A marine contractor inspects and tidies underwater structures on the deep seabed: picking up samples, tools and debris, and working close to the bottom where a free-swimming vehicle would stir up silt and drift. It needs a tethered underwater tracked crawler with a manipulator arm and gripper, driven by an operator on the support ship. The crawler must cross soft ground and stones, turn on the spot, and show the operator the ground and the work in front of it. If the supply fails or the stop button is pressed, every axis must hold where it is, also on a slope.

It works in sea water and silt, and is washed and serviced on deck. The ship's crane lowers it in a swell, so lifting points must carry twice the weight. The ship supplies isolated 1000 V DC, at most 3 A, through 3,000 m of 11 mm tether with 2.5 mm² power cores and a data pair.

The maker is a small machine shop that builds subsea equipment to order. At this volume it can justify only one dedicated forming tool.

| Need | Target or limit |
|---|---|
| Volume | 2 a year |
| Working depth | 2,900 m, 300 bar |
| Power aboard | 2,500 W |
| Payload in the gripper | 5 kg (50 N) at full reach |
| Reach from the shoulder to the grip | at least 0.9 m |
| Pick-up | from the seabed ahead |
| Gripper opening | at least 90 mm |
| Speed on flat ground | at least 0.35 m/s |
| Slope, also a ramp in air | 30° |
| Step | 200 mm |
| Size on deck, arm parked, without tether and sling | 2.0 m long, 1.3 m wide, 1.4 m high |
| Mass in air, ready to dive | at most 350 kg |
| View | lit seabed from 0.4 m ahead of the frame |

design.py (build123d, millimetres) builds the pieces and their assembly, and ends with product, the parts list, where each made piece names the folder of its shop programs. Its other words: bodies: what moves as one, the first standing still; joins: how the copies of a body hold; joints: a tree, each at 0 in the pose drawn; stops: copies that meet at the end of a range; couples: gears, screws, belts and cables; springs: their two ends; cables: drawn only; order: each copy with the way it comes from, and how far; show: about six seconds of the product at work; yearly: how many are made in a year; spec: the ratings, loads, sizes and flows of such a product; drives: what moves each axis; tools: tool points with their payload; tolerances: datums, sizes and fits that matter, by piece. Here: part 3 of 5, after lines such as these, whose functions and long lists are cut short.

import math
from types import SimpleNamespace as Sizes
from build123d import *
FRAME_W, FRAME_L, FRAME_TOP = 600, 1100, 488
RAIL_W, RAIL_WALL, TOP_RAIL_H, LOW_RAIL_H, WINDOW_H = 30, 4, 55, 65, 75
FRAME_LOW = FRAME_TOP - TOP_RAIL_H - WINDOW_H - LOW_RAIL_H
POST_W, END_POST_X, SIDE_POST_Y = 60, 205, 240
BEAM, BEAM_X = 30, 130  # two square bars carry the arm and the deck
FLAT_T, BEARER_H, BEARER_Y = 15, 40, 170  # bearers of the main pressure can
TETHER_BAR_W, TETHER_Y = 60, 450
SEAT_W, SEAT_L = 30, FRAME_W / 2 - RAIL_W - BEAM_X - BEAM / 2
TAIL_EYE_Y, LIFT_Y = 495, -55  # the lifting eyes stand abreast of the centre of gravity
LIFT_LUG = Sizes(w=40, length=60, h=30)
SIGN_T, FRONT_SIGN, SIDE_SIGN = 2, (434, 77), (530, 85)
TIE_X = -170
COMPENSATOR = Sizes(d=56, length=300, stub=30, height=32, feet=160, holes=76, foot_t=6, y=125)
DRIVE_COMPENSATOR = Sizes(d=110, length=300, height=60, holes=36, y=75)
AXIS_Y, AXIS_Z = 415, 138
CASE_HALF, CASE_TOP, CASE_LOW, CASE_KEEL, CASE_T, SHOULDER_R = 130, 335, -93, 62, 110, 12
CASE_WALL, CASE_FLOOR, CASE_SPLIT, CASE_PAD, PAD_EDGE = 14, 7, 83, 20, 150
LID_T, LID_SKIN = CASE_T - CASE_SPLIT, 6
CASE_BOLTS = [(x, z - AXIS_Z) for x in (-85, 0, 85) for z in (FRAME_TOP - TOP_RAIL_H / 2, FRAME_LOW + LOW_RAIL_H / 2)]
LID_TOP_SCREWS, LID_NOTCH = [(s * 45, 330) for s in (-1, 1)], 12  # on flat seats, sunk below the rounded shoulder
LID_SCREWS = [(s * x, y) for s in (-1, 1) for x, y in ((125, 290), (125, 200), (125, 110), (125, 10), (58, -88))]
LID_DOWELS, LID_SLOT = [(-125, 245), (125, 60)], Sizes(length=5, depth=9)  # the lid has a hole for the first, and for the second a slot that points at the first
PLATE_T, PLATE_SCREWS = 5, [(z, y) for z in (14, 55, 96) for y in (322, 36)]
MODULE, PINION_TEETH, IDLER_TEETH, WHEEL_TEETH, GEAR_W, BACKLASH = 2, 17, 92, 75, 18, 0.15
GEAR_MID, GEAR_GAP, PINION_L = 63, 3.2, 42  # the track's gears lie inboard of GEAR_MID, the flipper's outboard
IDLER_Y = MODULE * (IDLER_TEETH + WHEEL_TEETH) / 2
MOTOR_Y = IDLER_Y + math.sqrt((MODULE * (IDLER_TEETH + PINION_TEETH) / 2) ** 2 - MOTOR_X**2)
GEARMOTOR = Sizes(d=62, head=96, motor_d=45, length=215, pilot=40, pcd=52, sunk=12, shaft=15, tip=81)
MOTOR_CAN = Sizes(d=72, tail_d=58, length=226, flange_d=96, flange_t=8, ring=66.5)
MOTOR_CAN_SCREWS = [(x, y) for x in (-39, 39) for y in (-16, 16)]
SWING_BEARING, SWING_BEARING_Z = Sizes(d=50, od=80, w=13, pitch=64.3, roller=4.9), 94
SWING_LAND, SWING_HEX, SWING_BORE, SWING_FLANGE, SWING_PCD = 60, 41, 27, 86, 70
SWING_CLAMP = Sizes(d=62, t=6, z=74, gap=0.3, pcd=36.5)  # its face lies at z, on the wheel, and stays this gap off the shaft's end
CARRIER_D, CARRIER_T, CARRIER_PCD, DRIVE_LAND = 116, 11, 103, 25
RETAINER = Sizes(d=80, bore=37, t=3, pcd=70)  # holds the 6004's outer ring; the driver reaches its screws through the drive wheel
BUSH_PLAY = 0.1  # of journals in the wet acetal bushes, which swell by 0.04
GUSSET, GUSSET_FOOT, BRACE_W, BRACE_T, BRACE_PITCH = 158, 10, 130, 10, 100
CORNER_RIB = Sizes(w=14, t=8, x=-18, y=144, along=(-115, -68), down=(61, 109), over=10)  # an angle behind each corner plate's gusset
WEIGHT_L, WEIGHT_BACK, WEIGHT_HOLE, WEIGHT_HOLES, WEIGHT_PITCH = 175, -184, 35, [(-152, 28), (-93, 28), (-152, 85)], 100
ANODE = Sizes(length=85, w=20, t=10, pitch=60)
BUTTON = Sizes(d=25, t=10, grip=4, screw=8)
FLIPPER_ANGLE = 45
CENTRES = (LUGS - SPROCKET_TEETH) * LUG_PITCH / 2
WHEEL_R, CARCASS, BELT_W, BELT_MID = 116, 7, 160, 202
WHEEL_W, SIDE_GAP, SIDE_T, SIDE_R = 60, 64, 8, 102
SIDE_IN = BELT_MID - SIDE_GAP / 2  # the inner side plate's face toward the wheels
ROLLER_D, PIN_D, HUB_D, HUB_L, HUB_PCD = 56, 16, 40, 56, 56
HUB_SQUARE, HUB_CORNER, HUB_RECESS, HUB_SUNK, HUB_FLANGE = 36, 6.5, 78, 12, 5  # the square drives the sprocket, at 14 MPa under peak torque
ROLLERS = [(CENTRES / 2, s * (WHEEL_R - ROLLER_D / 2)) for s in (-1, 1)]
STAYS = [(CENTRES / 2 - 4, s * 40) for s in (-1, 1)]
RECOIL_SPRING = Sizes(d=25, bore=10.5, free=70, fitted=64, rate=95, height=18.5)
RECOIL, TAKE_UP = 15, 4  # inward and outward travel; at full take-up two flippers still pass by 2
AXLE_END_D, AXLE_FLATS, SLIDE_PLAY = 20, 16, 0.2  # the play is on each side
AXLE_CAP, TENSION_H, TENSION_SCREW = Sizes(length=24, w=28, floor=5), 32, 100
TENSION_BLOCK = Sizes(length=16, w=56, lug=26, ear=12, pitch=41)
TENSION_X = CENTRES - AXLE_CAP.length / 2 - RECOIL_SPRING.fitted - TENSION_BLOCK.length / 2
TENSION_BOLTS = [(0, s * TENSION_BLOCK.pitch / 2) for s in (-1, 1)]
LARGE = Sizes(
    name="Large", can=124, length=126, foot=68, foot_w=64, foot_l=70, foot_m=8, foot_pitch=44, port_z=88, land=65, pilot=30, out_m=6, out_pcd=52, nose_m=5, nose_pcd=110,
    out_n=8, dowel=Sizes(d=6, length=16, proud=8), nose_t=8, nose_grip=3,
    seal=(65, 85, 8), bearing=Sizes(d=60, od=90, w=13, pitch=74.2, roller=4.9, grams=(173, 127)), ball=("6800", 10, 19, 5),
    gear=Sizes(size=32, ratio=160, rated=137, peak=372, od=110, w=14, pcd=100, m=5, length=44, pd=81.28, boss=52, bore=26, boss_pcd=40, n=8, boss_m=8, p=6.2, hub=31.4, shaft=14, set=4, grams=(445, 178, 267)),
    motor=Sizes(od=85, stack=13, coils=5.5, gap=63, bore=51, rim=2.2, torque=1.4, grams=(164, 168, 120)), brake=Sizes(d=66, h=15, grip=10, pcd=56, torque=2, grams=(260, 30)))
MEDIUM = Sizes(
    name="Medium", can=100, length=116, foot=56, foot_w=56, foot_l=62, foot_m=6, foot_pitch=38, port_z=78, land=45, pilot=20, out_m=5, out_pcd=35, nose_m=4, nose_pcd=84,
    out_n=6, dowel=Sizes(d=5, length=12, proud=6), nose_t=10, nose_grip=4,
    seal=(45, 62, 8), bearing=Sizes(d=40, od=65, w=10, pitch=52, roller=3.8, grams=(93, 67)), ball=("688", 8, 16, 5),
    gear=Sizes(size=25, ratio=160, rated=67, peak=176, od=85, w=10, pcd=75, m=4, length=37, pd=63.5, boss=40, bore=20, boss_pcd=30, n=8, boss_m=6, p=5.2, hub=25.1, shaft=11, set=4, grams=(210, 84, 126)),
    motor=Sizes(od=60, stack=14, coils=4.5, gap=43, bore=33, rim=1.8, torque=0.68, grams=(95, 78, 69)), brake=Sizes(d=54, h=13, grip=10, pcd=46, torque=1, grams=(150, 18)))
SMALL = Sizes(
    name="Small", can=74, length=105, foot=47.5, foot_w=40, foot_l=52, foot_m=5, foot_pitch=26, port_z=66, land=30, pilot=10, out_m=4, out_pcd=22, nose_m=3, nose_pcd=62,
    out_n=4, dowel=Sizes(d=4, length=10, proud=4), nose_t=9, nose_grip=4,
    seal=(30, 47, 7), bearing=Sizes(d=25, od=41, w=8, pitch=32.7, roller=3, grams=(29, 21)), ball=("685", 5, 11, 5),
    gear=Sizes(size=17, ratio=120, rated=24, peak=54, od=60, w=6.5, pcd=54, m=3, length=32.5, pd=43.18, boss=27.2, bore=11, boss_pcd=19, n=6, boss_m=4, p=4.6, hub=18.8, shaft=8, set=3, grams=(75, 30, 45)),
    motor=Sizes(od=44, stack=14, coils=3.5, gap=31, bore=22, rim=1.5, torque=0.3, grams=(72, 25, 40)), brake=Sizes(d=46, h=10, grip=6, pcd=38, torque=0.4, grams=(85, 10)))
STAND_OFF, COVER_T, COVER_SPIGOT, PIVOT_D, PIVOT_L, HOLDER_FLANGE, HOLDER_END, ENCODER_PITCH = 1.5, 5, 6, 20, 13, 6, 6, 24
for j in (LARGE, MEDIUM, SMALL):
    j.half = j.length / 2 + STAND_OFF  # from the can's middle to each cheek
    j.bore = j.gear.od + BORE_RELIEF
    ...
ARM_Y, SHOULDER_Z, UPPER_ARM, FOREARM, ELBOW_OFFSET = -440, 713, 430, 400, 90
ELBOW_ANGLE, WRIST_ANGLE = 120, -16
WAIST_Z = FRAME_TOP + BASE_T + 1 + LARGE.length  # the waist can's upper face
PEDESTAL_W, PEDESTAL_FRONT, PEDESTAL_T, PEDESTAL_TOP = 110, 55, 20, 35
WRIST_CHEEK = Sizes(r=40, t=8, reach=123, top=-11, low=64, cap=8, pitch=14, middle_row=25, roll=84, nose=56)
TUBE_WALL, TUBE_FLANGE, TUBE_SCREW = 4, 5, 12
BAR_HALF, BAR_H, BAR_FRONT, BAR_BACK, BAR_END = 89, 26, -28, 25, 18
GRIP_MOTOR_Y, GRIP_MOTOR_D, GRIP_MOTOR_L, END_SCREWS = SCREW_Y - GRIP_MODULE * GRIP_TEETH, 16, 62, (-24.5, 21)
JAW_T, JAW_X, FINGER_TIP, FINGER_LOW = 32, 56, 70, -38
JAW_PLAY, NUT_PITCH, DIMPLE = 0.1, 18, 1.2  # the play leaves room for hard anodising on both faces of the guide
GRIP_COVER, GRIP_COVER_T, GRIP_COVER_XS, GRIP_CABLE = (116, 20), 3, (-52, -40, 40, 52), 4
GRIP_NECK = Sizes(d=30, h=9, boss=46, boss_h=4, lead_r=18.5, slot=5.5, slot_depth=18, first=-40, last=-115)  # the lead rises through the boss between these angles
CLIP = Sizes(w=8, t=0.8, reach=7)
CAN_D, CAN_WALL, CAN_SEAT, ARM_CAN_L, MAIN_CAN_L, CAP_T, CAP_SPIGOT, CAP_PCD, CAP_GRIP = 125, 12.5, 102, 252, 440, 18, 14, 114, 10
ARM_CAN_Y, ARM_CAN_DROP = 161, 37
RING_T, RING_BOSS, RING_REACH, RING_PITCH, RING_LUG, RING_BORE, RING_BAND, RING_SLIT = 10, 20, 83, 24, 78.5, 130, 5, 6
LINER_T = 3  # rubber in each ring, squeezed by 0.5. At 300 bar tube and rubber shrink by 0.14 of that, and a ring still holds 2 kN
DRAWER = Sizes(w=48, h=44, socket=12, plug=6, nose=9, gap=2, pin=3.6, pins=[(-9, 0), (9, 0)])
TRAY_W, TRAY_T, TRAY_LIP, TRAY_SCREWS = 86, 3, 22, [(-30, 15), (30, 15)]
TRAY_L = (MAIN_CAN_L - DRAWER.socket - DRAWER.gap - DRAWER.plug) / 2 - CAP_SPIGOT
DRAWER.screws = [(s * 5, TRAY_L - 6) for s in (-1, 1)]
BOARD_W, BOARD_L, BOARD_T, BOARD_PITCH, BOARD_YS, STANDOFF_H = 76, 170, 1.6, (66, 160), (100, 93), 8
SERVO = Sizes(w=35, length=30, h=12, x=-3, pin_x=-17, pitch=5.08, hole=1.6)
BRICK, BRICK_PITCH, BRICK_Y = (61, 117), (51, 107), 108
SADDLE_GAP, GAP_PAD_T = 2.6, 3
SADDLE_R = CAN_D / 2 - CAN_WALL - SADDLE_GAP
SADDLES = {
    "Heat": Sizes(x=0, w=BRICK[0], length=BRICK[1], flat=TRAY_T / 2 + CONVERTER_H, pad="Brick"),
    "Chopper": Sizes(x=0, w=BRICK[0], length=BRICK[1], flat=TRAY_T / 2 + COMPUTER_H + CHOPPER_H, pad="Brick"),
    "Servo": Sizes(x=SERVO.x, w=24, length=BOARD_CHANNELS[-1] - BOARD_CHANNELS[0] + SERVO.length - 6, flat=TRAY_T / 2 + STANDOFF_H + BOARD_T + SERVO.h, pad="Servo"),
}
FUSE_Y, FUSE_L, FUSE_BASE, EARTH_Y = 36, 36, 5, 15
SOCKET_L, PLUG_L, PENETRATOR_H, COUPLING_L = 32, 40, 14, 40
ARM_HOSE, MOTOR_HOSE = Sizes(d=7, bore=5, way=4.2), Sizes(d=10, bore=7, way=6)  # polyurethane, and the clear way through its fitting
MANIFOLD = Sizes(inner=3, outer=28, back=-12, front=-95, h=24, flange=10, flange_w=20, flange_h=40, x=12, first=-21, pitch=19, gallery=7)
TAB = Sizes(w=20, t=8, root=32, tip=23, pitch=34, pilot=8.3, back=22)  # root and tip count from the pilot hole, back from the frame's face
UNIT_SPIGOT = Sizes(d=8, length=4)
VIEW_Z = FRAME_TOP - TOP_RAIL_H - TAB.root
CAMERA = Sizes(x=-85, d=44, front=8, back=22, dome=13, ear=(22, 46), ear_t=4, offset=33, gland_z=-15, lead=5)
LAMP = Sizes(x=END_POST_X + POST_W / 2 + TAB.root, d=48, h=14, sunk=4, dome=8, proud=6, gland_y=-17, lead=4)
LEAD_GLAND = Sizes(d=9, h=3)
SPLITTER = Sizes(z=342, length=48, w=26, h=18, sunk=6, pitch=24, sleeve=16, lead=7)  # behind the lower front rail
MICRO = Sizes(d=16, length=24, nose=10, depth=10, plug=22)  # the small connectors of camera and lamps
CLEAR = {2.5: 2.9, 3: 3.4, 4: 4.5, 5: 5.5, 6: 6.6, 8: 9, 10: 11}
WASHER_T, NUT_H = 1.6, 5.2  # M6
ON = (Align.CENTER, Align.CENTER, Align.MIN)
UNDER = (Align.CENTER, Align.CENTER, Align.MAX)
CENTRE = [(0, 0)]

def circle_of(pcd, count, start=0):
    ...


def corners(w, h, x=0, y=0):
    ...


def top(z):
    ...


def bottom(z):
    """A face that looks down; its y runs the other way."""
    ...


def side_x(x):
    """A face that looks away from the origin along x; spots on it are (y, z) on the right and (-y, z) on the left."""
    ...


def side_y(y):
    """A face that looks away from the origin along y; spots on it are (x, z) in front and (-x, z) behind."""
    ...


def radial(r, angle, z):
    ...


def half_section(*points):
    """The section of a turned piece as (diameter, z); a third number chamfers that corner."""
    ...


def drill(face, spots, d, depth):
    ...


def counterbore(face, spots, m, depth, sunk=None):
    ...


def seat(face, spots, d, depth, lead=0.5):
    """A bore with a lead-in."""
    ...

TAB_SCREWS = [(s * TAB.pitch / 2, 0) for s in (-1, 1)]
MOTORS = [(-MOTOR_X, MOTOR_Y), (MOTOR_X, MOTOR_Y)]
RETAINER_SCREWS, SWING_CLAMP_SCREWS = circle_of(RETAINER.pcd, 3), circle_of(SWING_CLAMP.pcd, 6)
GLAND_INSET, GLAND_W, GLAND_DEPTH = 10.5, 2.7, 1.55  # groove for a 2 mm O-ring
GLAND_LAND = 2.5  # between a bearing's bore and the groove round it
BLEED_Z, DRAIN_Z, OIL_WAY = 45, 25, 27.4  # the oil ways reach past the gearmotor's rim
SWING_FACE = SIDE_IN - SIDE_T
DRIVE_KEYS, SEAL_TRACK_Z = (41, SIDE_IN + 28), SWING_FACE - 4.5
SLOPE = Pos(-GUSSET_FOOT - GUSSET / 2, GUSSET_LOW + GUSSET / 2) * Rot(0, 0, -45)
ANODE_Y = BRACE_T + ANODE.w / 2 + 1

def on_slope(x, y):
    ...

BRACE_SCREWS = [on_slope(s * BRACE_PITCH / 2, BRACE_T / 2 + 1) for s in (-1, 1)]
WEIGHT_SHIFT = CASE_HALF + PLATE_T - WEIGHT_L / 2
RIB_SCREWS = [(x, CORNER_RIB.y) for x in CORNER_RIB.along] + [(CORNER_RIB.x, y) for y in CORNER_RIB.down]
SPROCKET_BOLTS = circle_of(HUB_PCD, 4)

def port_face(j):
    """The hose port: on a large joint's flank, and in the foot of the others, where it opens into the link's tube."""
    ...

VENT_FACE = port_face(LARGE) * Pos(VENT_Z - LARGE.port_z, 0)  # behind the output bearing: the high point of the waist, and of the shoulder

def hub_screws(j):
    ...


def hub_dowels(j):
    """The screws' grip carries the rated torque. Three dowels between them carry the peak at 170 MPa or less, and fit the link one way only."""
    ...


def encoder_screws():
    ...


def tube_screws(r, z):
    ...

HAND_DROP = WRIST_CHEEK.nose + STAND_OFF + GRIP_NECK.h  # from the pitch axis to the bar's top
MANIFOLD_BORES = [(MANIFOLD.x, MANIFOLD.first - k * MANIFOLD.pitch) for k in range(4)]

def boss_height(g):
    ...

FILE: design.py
def make_micro_plug():
    m = MICRO
    with BuildPart() as plug:
        revolve(half_section((0, -m.depth), (m.nose, -m.depth, 0.5), (m.nose, m.plug / 2), (SPLITTER.lead + 1, m.plug), (0, m.plug)))
    return plug.part


def unit_spigot():
    revolve(half_section((0, -UNIT_SPIGOT.length), (UNIT_SPIGOT.d, -UNIT_SPIGOT.length, 0.5), (UNIT_SPIGOT.d, 0), (0, 0)))


def lead_gland(face):
    with Locations(face):
        Cylinder(LEAD_GLAND.d / 2, 2 * LEAD_GLAND.h)


CAMERA_GLAND = Location(side_x(CAMERA.d / 2)) * Pos(CAMERA.offset, CAMERA.gland_z)
LAMP_GLAND = Location(bottom(0)) * Pos(0, -LAMP.gland_y)
SPLITTER_GLAND = Location(side_x(SPLITTER.length / 2)) * Pos(0, SPLITTER.h / 2)
SPLITTER_OUTLETS = [Pos(k * SPLITTER.pitch / 2, 0, SPLITTER.h / 2) * Location(side_y(s * SPLITTER.w / 2)) for s, k in ((-1, -1), (-1, 1), (1, 1))]  # camera, left lamp, right lamp


def make_camera():
    """It looks along z, and its ear lies on z = 0."""
    c = CAMERA
    with BuildPart() as camera:
        with Locations((0, c.offset, -c.back)):
            Cylinder(c.d / 2, c.back + c.front, align=ON)
        chamfer(camera.edges().filter_by(GeomType.CIRCLE), 1)
        with Locations((0, c.offset, c.front)):
            Sphere(c.dome)
        with BuildSketch():
            RectangleRounded(c.ear[1], c.ear[0], 3)
            Rectangle(TAB.pitch, c.offset, align=(Align.CENTER, Align.MIN))
        extrude(amount=c.ear_t)
        unit_spigot()
        lead_gland(CAMERA_GLAND)
        drill(top(c.ear_t), TAB_SCREWS, CLEAR[4], c.ear_t)
    return camera.part


def make_lamp():
    """It shines along z."""
    with BuildPart() as lamp:
        revolve(half_section((0, 0), (LAMP.d, 0), (LAMP.d, LAMP.h, 1), (0, LAMP.h)))
        with Locations((0, 0, LAMP.h + LAMP.proud - LAMP.dome)):
            Sphere(LAMP.dome, arc_size1=0, align=ON)
        unit_spigot()
        lead_gland(LAMP_GLAND)
        counterbore(top(LAMP.h), TAB_SCREWS, 4, LAMP.h, LAMP.sunk)
    return lamp.part


def make_splitter():
    s = SPLITTER
    with BuildPart() as splitter:
        with BuildSketch():
            RectangleRounded(s.length, s.w, 3)
        extrude(amount=s.h)
        unit_spigot()
        lead_gland(SPLITTER_GLAND)
        for outlet in SPLITTER_OUTLETS:
            with Locations(outlet):
                Cylinder(MICRO.d / 2, s.sleeve, align=ON)
            seat(outlet * Pos(0, 0, s.sleeve), CENTRE, MICRO.nose, MICRO.depth)
        counterbore(top(s.h), TAB_SCREWS, 4, s.h, s.sunk)
    return splitter.part


def make_oil_coupling():
    """Its two halves shut as they are parted."""
    ferrule = COUPLING_L - 9
    with BuildPart() as coupling:
        revolve(half_section((0, -7), (10, -7, 0.5), (10, 0), (12, 0), (12, 9), (16, 9, 1), (16, ferrule, 1), (ARM_HOSE.d + 2, ferrule), (ARM_HOSE.d + 2, COUPLING_L, 0.5), (0, COUPLING_L)))
        with BuildSketch():
            RegularPolygon(7, 6, major_radius=False)
        extrude(amount=5)
        drill(top(COUPLING_L), CENTRE, ARM_HOSE.way, COUPLING_L + 7)
    return coupling.part


TERMINATION_H = 150


def make_tether_termination():
    with BuildPart() as grip:
        revolve(half_section((12, -20), (20, -20, 1), (20, 0), (32, 0, 1), (32, 25, 2), (26, 25), (26, 60, 1), (22, 60), (16, TERMINATION_H), (12, TERMINATION_H)))
    return grip.part


EYES = {12: Sizes(reach=20.5, collar=30, ring=21, wire=6), 16: Sizes(reach=27, collar=35, ring=24.5, wire=7)}


def make_eye_bolt(m):
    e = EYES[m]
    with BuildPart() as eye:
        revolve(half_section((0, -e.reach), (m, -e.reach, 1), (m, 0), (e.collar, 0), (e.collar, 5), (e.collar - 10, 10), (0, 10)))
        with Locations((0, 0, e.ring + e.wire - 1)):
            Torus(e.ring, e.wire, rotation=(90, 0, 0))
    return eye.part

def make_anode():
    with BuildPart() as anode:
        with BuildSketch():
            RectangleRounded(ANODE.length, ANODE.w, 3)
        extrude(amount=ANODE.t)
        counterbore(top(ANODE.t), [(s * ANODE.pitch / 2, 0) for s in (-1, 1)], 5, ANODE.t, 5)
    return anode.part


def make_button_anode():
    with BuildPart() as anode:
        revolve(half_section((0, 0), (BUTTON.d, 0), (BUTTON.d, BUTTON.t, 2), (0, BUTTON.t)))
        counterbore(top(BUTTON.t), CENTRE, 5, BUTTON.t, BUTTON.t - BUTTON.grip)
    return anode.part


def make_compensator():
    """Along z, on two feet at -y; a spring behind a rolling diaphragm keeps the oil over the sea's pressure."""
    c, half = COMPENSATOR, COMPENSATOR.length / 2
    with BuildPart() as unit:
        end = [(14, half + c.stub), (14, half + 18), (22, half + 18), (22, half + 8), (14, half + 8), (14, half), (c.d + 6, half, 2), (c.d + 6, half - 18), (c.d, half - 18)]
        revolve(half_section((0, half + c.stub), *end, *[(p[0], -p[1], *p[2:]) for p in reversed(end)], (0, -half - c.stub)))
        with Locations((0, -c.height, -c.feet / 2), (0, -c.height, c.feet / 2)):
            Box(c.holes + 16, c.foot_t, 22, align=(Align.CENTER, Align.MIN, Align.CENTER))
            Box(c.d - 16, c.height, 22, align=(Align.CENTER, Align.MIN, Align.CENTER))
        with Locations(Location((0, 0, half - 9), (-90, 0, 0)), Location((0, 0, 9 - half), (-90, 0, 0))):
            Cylinder(7, c.d / 2 + 20, align=ON)  # filling and relief valves
        drill(side_y(-c.height), corners(c.holes, c.feet), CLEAR[5], c.foot_t)
        drill(top(half + c.stub), CENTRE, 10, 9)  # outlet M10 x 1
    return unit.part


DRIVE_COMPENSATOR_SCREWS = corners(DRIVE_COMPENSATOR.holes, COMPENSATOR.feet, 0, COMPENSATOR.y - DRIVE_COMPENSATOR.y)


def make_drive_compensator():
    """Along z, hanging by two tapped saddles at -y"""
    c, half = DRIVE_COMPENSATOR, DRIVE_COMPENSATOR.length / 2
    with BuildPart() as unit:
        end = [(14, half + 14), (14, half), (c.d + 4, half, 3), (c.d + 4, half - 8), (c.d, half - 8)]
        revolve(half_section((0, half + 14), *end, *[(p[0], -p[1], *p[2:]) for p in reversed(end)], (0, -half - 14)))
        with Locations(*[(0, -c.height, z) for _, z in DRIVE_COMPENSATOR_SCREWS[:2]]):
            Box(c.holes + 20, c.height, 20, align=(Align.CENTER, Align.MIN, Align.CENTER))
        drill(side_y(-c.height), DRIVE_COMPENSATOR_SCREWS, 6, 11)
    return unit.part


def make_brick(height):
    with BuildPart() as brick:
        Box(*BRICK, height, align=ON)
        drill(top(height), corners(*BRICK_PITCH), CLEAR[3], height)
    return brick.part


def make_gap_pad(kind):
    s = SADDLES[kind]
    with BuildPart() as pad:
        with BuildSketch():
            Circle(SADDLE_R + GAP_PAD_T)
            Circle(SADDLE_R, mode=Mode.SUBTRACT)
            with Locations((s.x, 0)):
                Rectangle(s.w, CAN_D, align=(Align.CENTER, Align.MAX), mode=Mode.INTERSECT)
        extrude(amount=s.length / 2, both=True)
    return pad.part


def make_ring_liner():
    with BuildPart() as liner:
        with BuildSketch():
            Circle(RING_BORE / 2)
            Circle(RING_BORE / 2 - LINER_T, mode=Mode.SUBTRACT)
            Rectangle(RING_SLIT, RING_BORE, align=(Align.CENTER, Align.MIN), mode=Mode.SUBTRACT)
        extrude(amount=RING_T)
    return liner.part


def make_servo_module():
    with BuildPart() as module:
        Box(SERVO.w, SERVO.length, SERVO.h, align=ON)
        drill(top(SERVO.h), CENTRE, 3, 5)
    return module.part


def drawer_housing(plug):
    """Its back lies on z = 0, and it mates downward. The contacts float, and the nose's chamfer finds a socket that is 2 off."""
    d = DRAWER
    with BuildPart() as half:
        Box(d.w, d.h, d.plug if plug else d.socket, align=UNDER)
        if plug:
            Box(d.w - 6.4, d.h - 6.4, d.plug + d.nose, align=UNDER)
            chamfer(half.edges().group_by(Axis.Z)[0], 2)
            drill(bottom(-d.plug - d.nose), d.pins, d.pin, d.nose)
        else:
            with Locations((0, 0, -d.socket)):
                Box(d.w - 6, d.h - 6, d.nose + 0.5, align=ON, mode=Mode.SUBTRACT)
            with Locations(*d.pins):
                Cylinder(d.pin / 2, d.socket - 2, align=UNDER)
    return half.part


def make_drawer_connector(plug):
    housing = drawer_housing(plug)
    with BuildPart() as half:
        add(housing)
        with Locations((0, -TRAY_T / 2, 0)):
            Box(18, 3, 10, align=(Align.CENTER, Align.MAX, Align.MIN))  # its foot lies under the tray
        drill(side_y(-TRAY_T / 2 - 3), [(x, TRAY_L - y) for x, y in DRAWER.screws], CLEAR[3], 3)
    return half.part


CAP_PLUG_H = ARM_CAN_L - 2 * CAP_SPIGOT - TRAY_L - DRAWER.socket - DRAWER.gap - DRAWER.plug  # its pedestal
CAP_PLUG_SCREWS = [(x, z - TRAY_T / 2) for x, z in TRAY_SCREWS]


def make_cap_drawer_plug():
    (x, y), housing = CAP_PLUG_SCREWS[1], drawer_housing(plug=True)
    with BuildPart() as half:
        add(housing)
        with Locations((0, -y, CAP_PLUG_H)):
            Box(12, 8, CAP_PLUG_H, align=UNDER)
            Box(2 * x + 10, 8, 3, align=UNDER)
        drill(bottom(CAP_PLUG_H - 3), CAP_PLUG_SCREWS, CLEAR[4], 3)
    return half.part


FUSE_SCREWS = [(s * BRICK_PITCH[0] / 2, FUSE_Y) for s in (-1, 1)]


def make_fuse_block():
    with BuildPart() as block:
        with Locations((0, FUSE_Y)):
            Box(BRICK[0], 13, FUSE_BASE, align=ON)
            Box(FUSE_L, 11, 16, align=ON)
        drill(top(FUSE_BASE), FUSE_SCREWS, CLEAR[3], FUSE_BASE)
    return block.part


def make_earth_lug():
    with BuildPart() as lug:
        with BuildSketch():
            Circle(4)
            Rectangle(12, 4, align=(Align.MIN, Align.CENTER))
            Circle(2.15, mode=Mode.SUBTRACT)
        extrude(amount=0.8)
    return lug.part


def make_standoff():
    with BuildPart() as standoff:
        with BuildSketch():
            RegularPolygon(2.75, 6, major_radius=False, rotation=30)
        extrude(amount=STANDOFF_H)
        Cylinder(1.5, 6, align=UNDER)
        drill(top(STANDOFF_H), CENTRE, 3, 6)
    return standoff.part


def make_cable_tie():
    with BuildPart() as tie:
        with BuildSketch():
            RectangleRounded(RAIL_W + 3, TOP_RAIL_H + 3, 1.5)
            with Locations((0, TOP_RAIL_H / 2 + 4)):
                Rectangle(8, 6)
            Rectangle(RAIL_W, TOP_RAIL_H, mode=Mode.SUBTRACT)
        extrude(amount=2.4, both=True)
    return tie.part


def make_lead_clip():
    """Its loop lies along z, and its two tabs on y = 0."""
    c, r = CLIP, GRIP_CABLE / 2
    with BuildPart() as clip:
        with BuildSketch():
            with Locations((-c.w / 2, 0)):
                Rectangle(c.w / 2 + c.reach, 2 * c.t, align=(Align.MIN, Align.MIN))
            with Locations((c.reach, r + c.t)):
                Circle(r + c.t)
                Circle(r, mode=Mode.SUBTRACT)
        extrude(amount=c.w / 2, both=True)
        drill(side_y(2 * c.t), CENTRE, CLEAR[3], 2 * c.t)
    return clip.part


def make_gripper_motor():
    with BuildPart() as case:
        revolve(half_section((0, -GRIP_MOTOR_L), (GRIP_MOTOR_D, -GRIP_MOTOR_L, 0.5), (GRIP_MOTOR_D, 0, 0.3), (6.1, 0), (6.1, -8), (0, -8)))
    return case.part


def make_gripper_motor_shaft():
    with BuildPart() as shaft:
        revolve(half_section((0, -7.9), (6, -7.9), (6, 12, 0.3), (0, 12)))
        with Locations((2.5, 0, 5)):
            Box(2, 6, 8, align=(Align.MIN, Align.CENTER, Align.MIN), mode=Mode.SUBTRACT)
    return shaft.part


def make_lead_screw_nut():
    with BuildPart() as nut:
        revolve(half_section((8, 0), (12, 0, 0.3), (12, JAW_T, 0.3), (8, JAW_T)))
        drill(side_x(6), [(0, (JAW_T + s * NUT_PITCH) / 2) for s in (-1, 1)], 4.1, DIMPLE)  # the jaw's set screws sit in these
    return nut.part


def make_lead_screw():
    end, journal = BAR_HALF + BAR_END, BAR_HALF + BAR_END - 6.1
    with BuildPart() as screw:
        revolve(half_section((0, -end), (6 - BUSH_PLAY, -end, 0.3), (6 - BUSH_PLAY, -journal), (8, -journal), (8, BAR_HALF + 0.9), (6 - BUSH_PLAY, BAR_HALF + 0.9), (6 - BUSH_PLAY, end, 0.3), (0, end)))
        with Locations((2.5, 0, BAR_HALF + 5)):
            Box(2, 6, 7, align=(Align.MIN, Align.CENTER, Align.MIN), mode=Mode.SUBTRACT)
    return screw.part


# How it goes together

UP, DOWN = (0, 0, 1), (0, 0, -1)
OVER = Rot(180, 0, 0)
LENGTHS = (4, 5, 6, 8, 10, 12, 14, 16, 18, 20, 25, 30, 35, 40, 45, 50, 100)
places, standard, bodies = {}, {}, {"frame": []}
joins, joints, stops, springs, couples, drives, cables = [], [], [], [], [], [], []


def at(place, x=0, y=0, z=0):
    return [round(v, 3) for v in (place * Pos(x, y, z)).position]


def toward(place, way=UP):
    return [round(v, 6) for v in (place * Pos(*way)).position - place.position]


class Bench:
    """The steps that build one group, with places and ways given in the group's own frame."""

    def __init__(self, frame=Location()):
        self.frame, self.steps = frame, []

    def copy(self, piece, body, place):
        places.setdefault(piece, []).append(self.frame * place)
        name = f"{piece}-{len(places[piece])}"
        bodies.setdefault(body, []).append(name)
        return name

    def step(self, names, way, travel, **how):
        move = how or ({"from": toward(self.frame, way), "travel": travel} if self.steps else {})
        self.steps.append({"put": names, **move})

    def put(self, piece, body, *spots, way=UP, travel=150, join=None, **how):
        names = [self.copy(piece, body, place) for place in spots or [Location()]]
        self.step(names, way, travel, **how)
        joins.extend([name, *join] for name in names if join)
        return names[0] if len(names) == 1 else names

    def unit(self, parts, way=UP, travel=150):
        """The parts of one bought unit, each as (piece, body, place)."""
        names = [self.copy(*part) for part in parts]
        self.step(names, way, travel)
        return names

    def bearing(self, piece, place, housing, shaft, way=UP, travel=150):
        return self.unit([(f"{piece} outer ring", housing, place), (f"{piece} inner ring", shaft, place)], way, travel)

    def screws(self, m, reach, body, face, spots=CENTRE, kind="Screw", **how):
        """The longest stock screws that reach no further than this from the face."""
        length = max(n for n in LENGTHS if n <= reach + 1e-6)
        piece, face = f"{kind} M{m}x{length}", Location(face)
        standard[piece] = f"{dict(Screw='ISO4762', Steel='ISO4762', Countersunk='ISO10642', Set='ISO4026')[kind.split()[0]]} M{m}x{length}"
        return self.put(piece, body, *[face * Pos(*spot) for spot in spots], way=toward(face), travel=length + m + 2, **how)

    def dowels(self, d, length, proud, body, face, spots, host):
        """Pressed into the host until they stand this proud of the face."""
        piece, face = f"Dowel {d}x{length}", Location(face)
        standard[piece] = f"ISO2338 {d}x{length}"
        return self.put(piece, body, *[face * Pos(*spot, proud - length) for spot in spots], way=toward(face), travel=length + 2, join=(host, "press"))

    def o_ring(self, bore, cord, body, *spots, **how):
        piece = f"O-ring {bore:g}x{cord:g}"
        standard[piece] = f"ORING {bore:g}x{cord:g}"
        return self.put(piece, body, *spots, **how)

    def aside(self, place=Location()):
        return Bench(self.frame * place)

    def mount(self, name, group, way=UP, travel=300, **how):
        self.steps.append({"group": name, "steps": group.steps})
        self.step([f"@{name}"], way, travel, **how)


def hinge(name, on, moves, place, span=None):
    joints.append({"name": name, "type": "hinge", "on": on, "moves": moves, "at": at(place), "axis": toward(place), **({"range": span} if span else {})})


def meshed(turn, driver, driven, way):
    """The angle at which a gear meshes with one that stands at turn and sees it in the direction way."""
    return way + 180 + 180 / driven - (turn - way) * driver / driven


def build_frame(shop):
    frame, weld = shop.aside(), lambda name, *others: joins.extend([name, other, "weld"] for other in others)
    window = FRAME_LOW + LOW_RAIL_H

    def side(turn, half, along, z):
        return Rot(0, 0, turn) * Pos(along, RAIL_W / 2 - half, z)

    def rails(level, z):
        sides, ends = [], []
        for turn in (90, 0, 270, 180):
            kind, half = ("side", FRAME_W / 2) if turn % 180 else ("end", FRAME_L / 2)
            (sides if turn % 180 else ends).append(frame.put(f"{level} {kind} rail", "frame", side(turn, half, 0, z)))
        for name in ends:
            weld(name, *sides)
        return sides, ends

    low_sides, low_ends = rails("Lower", FRAME_LOW + LOW_RAIL_H / 2)  # TIG welded in a jig
    for y in (-BEARER_Y, BEARER_Y):
        weld(frame.put("Can bearer", "frame", Pos(0, y, FRAME_LOW + BEARER_H / 2) * Rot(math.copysign(90, y), 0, 0)), *low_sides)
    posts = []
    for rails_below, turns, half, along in ((low_sides, (90, 270), FRAME_W / 2, SIDE_POST_Y), (low_ends, (0, 180), FRAME_L / 2, END_POST_X)):
        for rail, turn in zip(rails_below, turns):
            posts.append(frame.put("Post", "frame", *[side(turn, half, s * along, window) for s in (-1, 1)], join=(rail, "weld")))
    top_sides, top_ends = rails("Top", FRAME_TOP - TOP_RAIL_H / 2)
    for rail, pair in zip(top_sides + top_ends, posts):
        weld(rail, *pair)
    beams = frame.put("Deck beam", "frame", *[Pos(s * BEAM_X, 0, FRAME_TOP) for s in (1, -1)])
    for s, beam, rail in zip((1, -1), beams, top_sides):
        weld(beam, *top_ends)  # dressed flush under the arm's base
        weld(frame.put("Lifting lug", "frame", Pos(s * LIFT_X, LIFT_Y, FRAME_TOP)), rail)
        for k in (-1, 1):
            weld(frame.put("Compensator seat", "frame", Pos(s * COMPENSATOR_X, COMPENSATOR.y + k * COMPENSATOR.feet / 2, SEAT_Z)), beam, rail)
    weld(frame.put("Tether bar", "frame", Pos(0, TETHER_Y, FRAME_TOP)), *beams)
    tabs = (CAMERA_AT, LAMPS_AT[0] * Rot(0, 0, 180), LAMPS_AT[1], SPLITTER_AT)
    for place, host in zip(tabs, (top_ends[0], *posts[2], low_ends[0])):
        weld(frame.put("Mounting tab", "frame", place, way=toward(place), travel=60), host)
    shop.mount("frame", frame)
    shop.put("Front name plate", "frame", Location(side_y(-FRAME_L / 2)) * Pos(0, FRAME_LOW + FRONT_SIGN[1] / 2), way=(0, -1, 0), join=(low_ends[0], "glue"))
    for s, rail in zip((1, -1), low_sides):
        shop.put("Side name plate", "frame", Location(side_x(s * FRAME_W / 2)) * Pos(0, window + WINDOW_H / 2), way=(s, 0, 0), join=(rail, "glue"))
    shop.put("Cable tie", "frame", Pos(TIE_X, RAIL_W / 2 - FRAME_L / 2, FRAME_TOP - TOP_RAIL_H / 2) * Location(side_x(1e-9)), in_place="tied", join=(top_ends[0], "tie"))


COMPENSATOR_X, SEAT_Z = BEAM_X + BEAM / 2 + SEAT_L / 2, FRAME_TOP - FLAT_T
LIFT_X = FRAME_W / 2 - RAIL_W - LIFT_LUG.w / 2
TAB_FACE = Location(side_y(TAB.back - FRAME_L / 2))
CAMERA_AT = TAB_FACE * Pos(CAMERA.x - CAMERA.offset, VIEW_Z) * Rot(0, 0, -90)
LAMPS_AT = [TAB_FACE * Pos(s * LAMP.x, VIEW_Z) for s in (-1, 1)]
SPLITTER_AT = Pos(0, RAIL_W - FRAME_L / 2 + TAB.root, SPLITTER.z) * Rot(0, 0, 90) * OVER
SWING_RATIO, TRACK_RATIO = 200, 33  # of the planetary heads


def corner_frame(right, rear):
    return Pos(0, rear * AXIS_Y, AXIS_Z) * Location(side_x(right * FRAME_W / 2))


def build_corner(shop, name, right, rear):
    corner = corner_frame(right, rear)
    drive, outward = shop.aside(corner), right * rear
    turn = 90 - outward * (90 - FLIPPER_ANGLE)
    arm, flipper, sprocket = Rot(0, 0, turn), f"{name} flipper", f"{name} sprocket"
    case = drive.put("Gear case", "frame")
    idler_turn = meshed(turn, WHEEL_TEETH, IDLER_TEETH, 90)
    motors = {}
    for job, (x, y) in zip(("track", "swing"), MOTORS):
        spot, body = Pos(x, y), f"{name} {job} motor"
        spin = spot * Rot(0, 0, meshed(idler_turn, IDLER_TEETH, PINION_TEETH, math.degrees(math.atan2(y - IDLER_Y, x))))
        motor = drive.aside()
        parts = motor.unit([(f"{job.title()} gearmotor", "frame", spot * Pos(0, 0, GEARMOTOR.sunk)), (f"{job.title()} gearmotor shaft", body, spin * Pos(0, 0, GEARMOTOR.sunk))])
        motor.put("Key 5x36", body, spin * Location(radial(GEARMOTOR.shaft / 2 - 3, 0, GEAR_MID)), way=toward(spin, (1, 0, 0)), travel=10)
        drive.mount(f"{name} {job} gearmotor", motor, DOWN, 110)
        drive.screws(5, CASE_PAD - GEARMOTOR.sunk + 8, "frame", spot * Pos(0, 0, CASE_PAD), circle_of(GEARMOTOR.pcd, 4, 45))
        drive.o_ring(MOTOR_CAN.ring, 1.5, "frame", spot * Pos(0, 0, 0.58), way=DOWN, travel=220)
        drive.put("Motor can", "frame", spot * OVER, way=DOWN, travel=220)
        drive.screws(4, MOTOR_CAN.flange_t + 8, "frame", spot * OVER * Pos(0, 0, MOTOR_CAN.flange_t), MOTOR_CAN_SCREWS)
        drive.put("Motor penetrator", "frame", spot * OVER * Pos(0, 0, MOTOR_CAN.length), way=DOWN, travel=20)
        motors[job] = parts, spin
    drive.put("Penetrator", "frame", Pos(0, MOTOR_Y) * OVER, way=DOWN, travel=20)
    drive.put("Gear axle", "frame", Pos(0, IDLER_Y), join=(case, "press"))
    train = drive.aside(arm)
    shaft = train.put("Drive shaft", sprocket)
    train.put("Key 6x32", sprocket, Location(radial(6.5, 0, DRIVE_KEYS[0])), way=(1, 0, 0), travel=10)
    wheels = {"track": train.put("Drive wheel", sprocket, Pos(0, 0, CASE_PAD), way=DOWN, travel=70)}
    train.put("Bearing retainer", "frame", arm.inverse() * Pos(0, 0, CASE_PAD), way=DOWN, travel=30)
    foot = train.bearing("Bearing 6004", Pos(0, 0, CASE_PAD - 12), "frame", sprocket, DOWN, 30)
    train.put("Circlip 20", sprocket, Pos(0, 0, CASE_PAD - 13.25), way=DOWN, travel=10, join=(shaft, "snap"))
    drive.mount(f"{name} drive shaft", train, UP, 100)
    drive.screws(4, RETAINER.t + 7, "frame", top(CASE_PAD + RETAINER.t), RETAINER_SCREWS)
    joins.append([foot[1], shaft, "press"])
    idlers, pinions = {}, {}
    for job, flip in (("track", Location()), ("swing", OVER)):
        spot, body = Pos(0, IDLER_Y, GEAR_MID) * Rot(0, 0, idler_turn) * flip, f"{name} {job} gear"
        gear = drive.aside(spot)
        idlers[job] = gear.put("Idler gear", body, Pos(0, 0, -GEAR_GAP / 2 - GEAR_W))
        gear.put("Gear bush", body, Pos(0, 0, -GEAR_GAP / 2), travel=20, join=(idlers[job], "press"))
        drive.mount(body, gear, UP, 70)
        pinions[job] = drive.put("Pinion", f"{name} {job} motor", motors[job][1] * Pos(0, 0, GEAR_MID) * flip * Pos(0, 0, -PINION_L / 2), travel=70)
    drive.put("Lid O-ring", "frame", Pos(0, 0, CASE_SPLIT - GLAND_DEPTH / 2), travel=20)
    drive.put("Dowel", "frame", *[Pos(*spot, CASE_SPLIT - 8) for spot in LID_DOWELS], travel=20, join=(case, "press"))

    cover = drive.aside()
    lid = cover.put("Gear case lid", "frame", Pos(0, 0, CASE_SPLIT))
    for job, (parts, spin) in motors.items():
        outer, inner = cover.bearing("Bearing 6002", spin * Pos(0, 0, CASE_SPLIT + 1.3), "frame", f"{name} {job} motor", DOWN, 20)
        joins.extend([[outer, lid, "press"], [inner, parts[1], "press"]])
    slew = cover.bearing("Flipper bearing", Pos(0, 0, SWING_BEARING_Z), "frame", flipper, UP, 30)
    cover.o_ring(SWING_BEARING.od + 2 * GLAND_LAND, 2, "frame", Pos(0, 0, CASE_T - GLAND_DEPTH / 2), travel=20)
    carrier = cover.put("Seal carrier", "frame", Pos(0, 0, CASE_T), travel=20)
    cover.screws(5, CARRIER_T + 9, "frame", top(CASE_T + CARRIER_T), circle_of(CARRIER_PCD, 6, 30))
    cover.put("Flipper seal", "frame", Pos(0, 0, CASE_T + 10.5) * OVER, travel=20, join=(carrier, "press"))
    hollow = cover.put("Swing shaft", flipper, arm, travel=80)
    head = cover.bearing("Bearing 6805", Pos(0, 0, SWING_FACE - 12), flipper, sprocket, UP, 30)
    cover.put("Drive shaft seal", flipper, Pos(0, 0, SWING_FACE + 3) * OVER, travel=20, join=(hollow, "press"))
    wheels["swing"] = cover.put("Swing wheel", flipper, arm * Pos(0, 0, GEAR_MID + GEAR_GAP / 2), way=DOWN, travel=50)
    cover.put("Swing clamp ring", flipper, arm * Pos(0, 0, SWING_CLAMP.z - SWING_CLAMP.t), way=DOWN, travel=20)
    cover.screws(5, SWING_CLAMP.t + 10, flipper, arm * Location(bottom(SWING_CLAMP.z - SWING_CLAMP.t)), SWING_CLAMP_SCREWS, "Steel screw")
    joins.extend([[slew[0], lid, "press"], [slew[1], hollow, "press"], [head[0], hollow, "press"], [head[1], shaft, "press"]])
    drive.mount(f"{name} lid", cover, UP, 200)
    drive.screws(5, LID_T + 8, "frame", top(CASE_T), LID_SCREWS)
    drive.screws(5, LID_T - SHOULDER_R + 10, "frame", top(CASE_T - SHOULDER_R), LID_TOP_SCREWS)
    drive.put("Bleed plug", "frame", Location(side_y(CASE_LOW)) * Pos(0, DRAIN_Z), way=(0, -1, 0), travel=15)
    drive.put("Bleed plug", "frame", Location(side_y(CASE_TOP)) * Pos(0, BLEED_Z), way=(0, 1, 0), travel=15)

    across = Location(Plane((0, 0, 0), x_dir=(0, 0, 1), z_dir=(-1, 0, 0)))
    faces = [(across * Pos(0, 0, CASE_HALF + PLATE_T), 1), (across * Pos(0, 0, -CASE_HALF - PLATE_T) * OVER, -1)]
    for (face, s), z in zip(faces, (CASE_HALF, -CASE_HALF - PLATE_T)):
        wall = drive.aside()
        wall.put("Corner plate", "frame", across * Pos(0, 0, z))
        wall.put("Corner rib", "frame", across * Pos(0, 0, s * (CASE_HALF - CORNER_RIB.t / 2) - CORNER_RIB.t / 2), way=toward(face, DOWN), travel=20)
        wall.screws(5, PLATE_T + 7, "frame", face, [(x, s * y) for x, y in RIB_SCREWS])
        drive.mount(f"{name} corner plate {s}", wall, toward(face), 20)
        drive.screws(5, PLATE_T + 7, "frame", face, [(x, s * y) for x, y in PLATE_SCREWS])
    ballast, slope = drive.aside(), across * SLOPE * Rot(-90, 0, 0) * Rot(0, 0, 90 - 90 * outward)
    ballast.put("Trim weight", "frame", across * Pos(0, 0, -outward * WEIGHT_SHIFT))
    ballast.put("Brace", "frame", slope, way=toward(slope), travel=20)
    ballast.screws(8, BRACE_T + 15, "frame", slope * Pos(0, WEIGHT_SHIFT, BRACE_T), [(0, s * WEIGHT_PITCH / 2) for s in (-1, 1)])
    drive.mount(f"{name} trim weight", ballast, toward(slope, DOWN), 60)
    for face, s in faces:
        drive.screws(5, PLATE_T + 7, "frame", face, [(x, s * y) for x, y in BRACE_SCREWS])
        x, y = on_slope(0, ANODE_Y)
        fit_anode(drive, "frame", face * Pos(x, s * y) * Rot(0, 0, -45 * s), PLATE_T)
    shop.mount(f"{name} drive", drive, (right, 0, 0), 280)
    for row, path in ((CASE_BOLTS[::2], [[-right * 60, 0, 0], [0, 0, 100]]), (CASE_BOLTS[1::2], [[-right * 280, 0, 0], [0, 0, -350]])):
        shop.screws(10, RAIL_WALL + 12, "frame", corner * Pos(0, 0, -RAIL_WALL) * OVER, [(x, -y) for x, y in row], path=path)

    hinge(flipper, "frame", flipper, corner, [-180, 180])
    hinge(f"{name} track", "frame", sprocket, corner)
    for job, joint, rated, peak, speed in (("track", f"{name} track", 70, 120, 187), ("swing", flipper, 254, 380, 15)):
        parts, spin = motors[job]
        hinge(f"{name} {job} gear", "frame", f"{name} {job} gear", corner * Pos(0, IDLER_Y))
        hinge(f"{name} {job} motor", "frame", f"{name} {job} motor", corner * spin)
        couples.append({"follows": f"{name} {job} gear", "drive": joint, "ratio": -WHEEL_TEETH / IDLER_TEETH, "between": [idlers[job], wheels[job]]})
        couples.append({"follows": f"{name} {job} motor", "drive": f"{name} {job} gear", "ratio": -IDLER_TEETH / PINION_TEETH, "between": [pinions[job], idlers[job]]})
        drives.append({"joint": joint, "by": parts, "rated": rated, "peak": peak, "speed": speed, "brake": True})
    build_track(shop, name, corner * arm, shaft)


def fit_anode(bench, body, place, plate):
    bench.put("Anode", body, place, way=toward(place), travel=15)
    bench.screws(5, ANODE.t - 5 + plate, body, place * Pos(0, 0, ANODE.t - 5), [(s * ANODE.pitch / 2, 0) for s in (-1, 1)])


def fit_button_anode(bench, body, place):
    bench.put("Button anode", body, place, way=toward(place), travel=15)
    bench.screws(5, BUTTON.grip + BUTTON.screw, body, place * Pos(0, 0, BUTTON.grip))


def fit_tensioner(bench, body, slide, face):
    """On a side plate's outer face: the spring presses the axle's cap out against the tension screw's head, which sets the belt just taut, and draws the idler back for fitting it."""
    s, half, axis = RECOIL_SPRING, AXLE_CAP.length / 2, face * Pos(CENTRES, 0, RECOIL_SPRING.height) * Rot(0, 90, 0)
    cap = bench.put("Axle cap", slide, face * Pos(CENTRES, 0, SLIDE_PLAY), way=toward(face), travel=20)
    bench.screws(8, 20, slide, face * Pos(CENTRES, 0, SLIDE_PLAY + AXLE_CAP.floor))
    bench.put("Tension block", body, face * Pos(TENSION_X, 0), way=toward(face), travel=20)
    bench.screws(8, TENSION_BLOCK.ear + SIDE_T, body, face * Pos(TENSION_X, 0, TENSION_BLOCK.ear), TENSION_BOLTS)
    spring = bench.put("Recoil spring", body, axis * Pos(0, 0, -half - s.fitted), way=toward(face), travel=40)
    screw = bench.screws(10, TENSION_SCREW, body, axis * Pos(0, 0, half))
    springs.append({"copy": spring, "from": [body, at(bench.frame * axis, z=-half - s.fitted)], "to": [slide, at(bench.frame * axis, z=-half)]})
    return [cap, screw]


def build_track(shop, name, place, shaft):
    track, flipper, sprocket, idler = Bench(place), f"{name} flipper", f"{name} sprocket", f"{name} idler"
    track.steps, recoil = shop.steps, f"{name} recoil"
    inner_face, outer_face = Pos(0, 0, SWING_FACE) * OVER, Pos(0, 0, SIDE_IN + SIDE_GAP + SIDE_T)
    inner = track.aside()
    inner.put("Inner side plate", flipper, Pos(0, 0, SWING_FACE))
    inner.put("Track pin", flipper, *[Pos(*spot, SIDE_IN) for spot in ROLLERS + STAYS], travel=20)
    inner.screws(8, SIDE_T + 12, flipper, inner_face, ROLLERS + STAYS)
    axle = inner.put("Idler axle", recoil, Pos(CENTRES, 0, SIDE_IN), travel=20)
    fit_tensioner(inner, flipper, recoil, inner_face)
    track.mount(f"{name} inner plate", inner, UP, 120)
    track.screws(8, SIDE_T + 12, flipper, top(SIDE_IN), circle_of(SWING_PCD, 6), "Countersunk screw")
    track.put("Key 6x32", sprocket, Location(radial(7.5, 0, DRIVE_KEYS[1])), way=(1, 0, 0), travel=10)
    wheel = track.aside(Pos(0, 0, SIDE_IN + 2))
    halves = [wheel.put("Sprocket", sprocket, face, travel=20) for face in (Location(), Pos(0, 0, WHEEL_W) * OVER)]
    wheel.put("Sprocket hub", sprocket, travel=70)
    wheel.screws(6, 50, sprocket, top(WHEEL_W - HUB_SUNK + HUB_FLANGE), SPROCKET_BOLTS)
    for piece, z in (("Washer M6", HUB_SUNK - WASHER_T), ("Nut M6", HUB_SUNK - WASHER_T - NUT_H)):
        wheel.put(piece, sprocket, *[Pos(*spot, z) for spot in SPROCKET_BOLTS], way=DOWN, travel=20)
    track.mount(sprocket, wheel, UP, 90)
    track.put("Circlip 22", sprocket, Pos(0, 0, SIDE_IN + 2 + HUB_L + 0.05), travel=25, join=(shaft, "snap"))
    wheel = track.aside(Pos(CENTRES, 0, SIDE_IN + 2))
    driven = wheel.put("Idler wheel", idler)
    for face in (Pos(0, 0, WHEEL_W), OVER):
        wheel.put("Idler bush", idler, face, way=toward(face), travel=25, join=(driven, "press"))
    track.mount(idler, wheel, UP, 90)
    for k, spot in enumerate(ROLLERS, 1):
        track.put("Roller", f"{name} roller {k}", Pos(*spot, SIDE_IN + 0.5), travel=80)
        hinge(f"{name} roller {k}", flipper, f"{name} roller {k}", place * Pos(*spot, BELT_MID))
    mould = track.aside(Pos(0, 0, BELT_MID))
    cord = mould.put("Belt cord", flipper)
    belt = mould.put("Belt", flipper, in_place="poured", join=(cord, "overmould"))  # pressed round the cord in its mould
    track.mount(f"{name} belt", mould, in_place="wound")
    outer = track.aside()
    plate = outer.put("Outer side plate", flipper, Pos(0, 0, SIDE_IN + SIDE_GAP))
    outer.put("Pivot bush", flipper, Pos(0, 0, SIDE_IN + SIDE_GAP) * OVER, way=DOWN, travel=15, join=(plate, "press"))
    track.mount(f"{name} outer plate", outer, UP, 70)
    track.screws(8, SIDE_T + 12, flipper, outer_face, ROLLERS + STAYS)
    cage = fit_tensioner(track, flipper, recoil, outer_face)
    fit_anode(track, flipper, outer_face * Pos(CENTRES / 2, 0), SIDE_T)
    joints.append({"name": recoil, "type": "slide", "on": flipper, "moves": recoil, "at": at(place, CENTRES, 0, BELT_MID), "axis": toward(place, (-1, 0, 0)), "range": [0, RECOIL]})
    stops.extend([{"joint": recoil, "at": 0, "between": cage}, {"joint": recoil, "at": RECOIL, "between": [axle, plate]}])
    hinge(idler, recoil, idler, place * Pos(CENTRES, 0, BELT_MID))
    couples.extend({"follows": idler, "drive": f"{name} track", "between": [driven, half], "belt": belt} for half in halves)

def build_joint(j, name, fixed, moving, can_frame, out_frame, span, speed, fittings=("Penetrator", "Bleed plug")):
    """One oil-filled joint, built on the bench: frameless motor, strain wave reducer, crossed roller bearing, spring-applied brake and encoder."""
    bench, n, g, rotor = Bench(can_frame), j.name, j.gear, f"{name} rotor"
    turned = can_frame.inverse() * out_frame
    can = bench.put(f"{n} can", fixed)
    output = bench.aside(turned)
    hub = output.put(f"{n} output hub", moving)
    front = output.bearing(f"Bearing {j.ball[0]}", Pos(0, 0, j.front_ball_z), moving, rotor, UP, 15)
    slew = output.bearing(f"{n} output bearing", Pos(0, 0, j.bearing_z), fixed, moving, UP, 20)
    output.put(f"{n} clamp ring", moving, travel=15)
    output.dowels(j.dowel.d, j.dowel.length, j.dowel.proud, moving, bottom(-STAND_OFF), hub_dowels(j), hub)
    bench.mount(f"{name} output", output, DOWN, 40)
    bench.o_ring(j.bearing.od + 2 * GLAND_LAND, 2, fixed, Pos(0, 0, j.nose_t + GLAND_DEPTH / 2), way=DOWN, travel=25)
    nose = bench.put(f"{n} nose", fixed, way=DOWN, travel=25)
    bench.screws(j.nose_m, j.nose_grip + 2 * j.nose_m, fixed, bottom(j.nose_t - j.nose_grip), circle_of(j.nose_pcd, 6, 30))
    bench.put(f"{n} seal", fixed, Pos(0, 0, -0.5), way=DOWN, travel=20, join=(nose, "press"))
    cup = bench.put(f"{n} flexspline", moving, turned * Pos(0, 0, j.spline_z))
    bench.screws(g.boss_m, boss_height(g) + 3.6 + 1.2 * g.boss_m, moving, turned * Pos(0, 0, j.cup_z + boss_height(g)), circle_of(g.boss_pcd, g.n), "Steel screw")
    bench.put(f"{n} circular spline", fixed, Pos(0, 0, j.spline_z))
    spindle = bench.aside()
    shaft = spindle.put(f"{n} rotor shaft", rotor)
    magnets = spindle.put(f"{n} rotor", rotor, Pos(0, 0, j.rotor_z), way=DOWN, travel=90, join=(shaft, "glue"))
    wave = spindle.put(f"{n} wave generator", rotor, Pos(0, 0, j.spline_z), way=DOWN, travel=70)
    spindle.screws(g.set, 6, rotor, radial(g.shaft / 2 + 5.5, 0, j.holder_z + g.p / 2), kind="Set screw")
    field = bench.aside()
    holder = field.put(f"{n} motor holder", fixed)
    rear = field.bearing(f"Bearing {j.ball[0]}", Pos(0, 0, j.wall_z), fixed, rotor, DOWN, 50)
    stator, _ = field.unit([(f"{n} {part}", fixed, Pos(0, 0, j.rotor_z + 2)) for part in ("stator", "windings")], DOWN, 50)
    field.mount(f"{name} spindle", spindle, DOWN, 70)  # pressed in against a sleeve that backs the rear bearing's inner ring through the holder's end
    bench.mount(f"{name} motor", field)  # lowered in while its shaft is turned; the front journal slides into the pilot bearing
    bench.screws(g.m, HOLDER_FLANGE + g.w + 2 * g.m + 1.5, fixed, top(j.holder_z + HOLDER_FLANGE), circle_of(g.pcd, 12), "Steel screw")
    bench.unit([(f"{n} brake", fixed, Pos(0, 0, j.brake_z)), (f"{n} brake disc", rotor, Pos(0, 0, j.brake_z + 2))], UP, 50)
    bench.screws(3, j.brake.grip + HOLDER_END, fixed, top(j.brake_z + j.brake.grip), circle_of(j.brake.pcd, 3))
    bench.put("Encoder magnet", rotor, Pos(0, 0, j.encoder_z - 0.5), travel=30, join=(shaft, "glue"))
    bench.put("Encoder", fixed, Pos(0, 0, j.encoder_z), travel=30)
    bench.screws(2.5, 6, fixed, top(j.encoder_z + 2), encoder_screws())
    lid = bench.aside()
    lid.put(f"{n} cover", fixed)
    lid.o_ring(j.bore - 3.5, 2, fixed, Pos(0, 0, j.length - COVER_T - COVER_SPIGOT + 2.85), way=DOWN, travel=10)
    bench.mount(f"{name} cover", lid, UP, 30)
    bench.screws(3, COVER_T - 3.2 + 6.5, fixed, top(j.length - 3.2), circle_of(j.cover_pcd, 4, 45))
    for fitting, face in zip(fittings, (port_face(j), Pos(0, 0, j.length + PIVOT_L))):
        bench.put(fitting, fixed, face, way=toward(face), travel=15)
    if j is LARGE:
        bench.put("Bleed plug", fixed, VENT_FACE, way=toward(VENT_FACE), travel=15)
    joins.extend([[stator, holder, "glue"], [front[0], hub, "press"], [rear[0], holder, "press"], [rear[1], shaft, "press"], [slew[0], can, "press"], [slew[1], hub, "press"]])
    axis = can_frame * Pos(0, 0, j.length / 2) * OVER
    hinge(name, fixed, moving, axis, span)
    hinge(rotor, fixed, rotor, axis)
    couples.append({"follows": rotor, "drive": name, "ratio": -g.ratio, "between": [wave, cup], "unit": True})
    drives.append({"joint": name, "by": [stator, magnets], "rated": g.rated, "peak": g.peak, "speed": speed, "brake": True})
    return bench


# Each link's frame has x along the link and z along its joint's axis, to the right
BASE = Pos(0, ARM_Y, FRAME_TOP)
TURRET = Pos(0, ARM_Y, WAIST_Z + STAND_OFF)
UPPER = Location(Plane((0, ARM_Y, SHOULDER_Z), x_dir=(0, 0, 1), z_dir=(1, 0, 0)))
FORE = UPPER * Pos(UPPER_ARM, 0) * Rot(0, 0, ELBOW_ANGLE)
WRIST = FORE * Pos(FOREARM, -ELBOW_OFFSET) * Rot(0, 0, WRIST_ANGLE)
HAND = WRIST * Location(Plane((WRIST_CHEEK.roll, HAND_DROP, 0), x_dir=(0, 0, 1), z_dir=(0, -1, 0)))
ALONG = Location(Plane((0, 0, 0), x_dir=(0, 0, 1), z_dir=(1, 0, 0)))
ACROSS = Location(Plane((0, 0, 0), x_dir=(0, 1, 0), z_dir=(1, 0, 0)))
WAIST_CAN = TURRET * Pos(0, 0, -STAND_OFF) * Rot(0, 0, 90) * OVER
SHOULDER_CAN = UPPER * Pos(0, 0, LARGE.length / 2) * Rot(0, 0, -90) * OVER
ELBOW_CAN = UPPER * Pos(UPPER_ARM, 0, MEDIUM.length / 2) * Rot(0, 0, 180) * OVER
WRIST_CAN = FORE * Pos(FOREARM, -ELBOW_OFFSET, SMALL.length / 2) * Rot(0, 0, 180) * OVER
ROLL_CAN = HAND * Pos(0, 0, GRIP_NECK.h + STAND_OFF)
ARM_CAN = Pos(0, ARM_Y + ARM_CAN_Y, SHOULDER_Z - ARM_CAN_DROP) * ACROSS
MANIFOLD_AT = Pos(PEDESTAL_W / 2 + RING_BOSS + RING_T, ARM_Y + ARM_CAN_Y - RING_REACH, SHOULDER_Z - ARM_CAN_DROP)
MANIFOLD_PORTS = [[Pos(*spot) * flip * Pos(0, 0, MANIFOLD.h / 2) for spot in MANIFOLD_BORES] for flip in (OVER, Location())]
MANIFOLD_FEED = Location(side_x(MANIFOLD.outer)) * Pos(MANIFOLD.first, 0)
MAIN_CAN = Pos(0, 0, FRAME_LOW + BEARER_H / 2 + RING_REACH) * Rot(90, 0, 0)


def on_shop(shop, frame):
    """The main line of assembly, seen from a link's frame."""
    view = Bench(frame)
    view.steps = shop.steps
    return view


def fit_cheeks(link, name, body, j, t, carried=None):
    if carried:
        link.mount(f"{name} driven cheek", carried, UP, 120)
    else:
        link.put(f"{name} driven cheek", body, Pos(0, 0, j.half), travel=30)
    grip = 4 if j is LARGE else 3.5
    link.screws(j.out_m, grip + j.out_m + 2, body, top(j.half + grip), hub_screws(j))
    idle = link.aside(Pos(0, 0, -j.half))
    cheek = idle.put(f"{name} idle cheek", body, Pos(0, 0, -t))
    idle.put("Pivot bush", body, travel=15, join=(cheek, "press"))
    link.mount(f"{name} idle cheek", idle, DOWN, 30)


def fit_tube(link, name, body, tube, root, joint):
    """Bonded with epoxy on two close spigots, and screwed; the shoulder's peak torque puts 3 MPa on the bond. The far spigot brings the next joint."""
    j = tube.joint
    shell = link.put(f"{name} tube", body, travel=40, join=(root, "glue"))
    head = link.aside(Pos(0, 0, tube.length + TUBE_FLANGE) * OVER)
    head.mount(f"{name} tube's joint", joint)
    head.put(f"{name} tube end", body, travel=20, join=(shell, "glue"))
    head.screws(j.foot_m, 20, body, top(10), corners(j.foot_pitch, j.foot_pitch))
    link.mount(f"{name} head", head, UP, 40)
    for z in (TUBE_SCREW, tube.length - TUBE_SCREW):
        for face in tube_screws(tube.d / 2, z):
            link.screws(4, 12, body, face, kind="Countersunk screw")
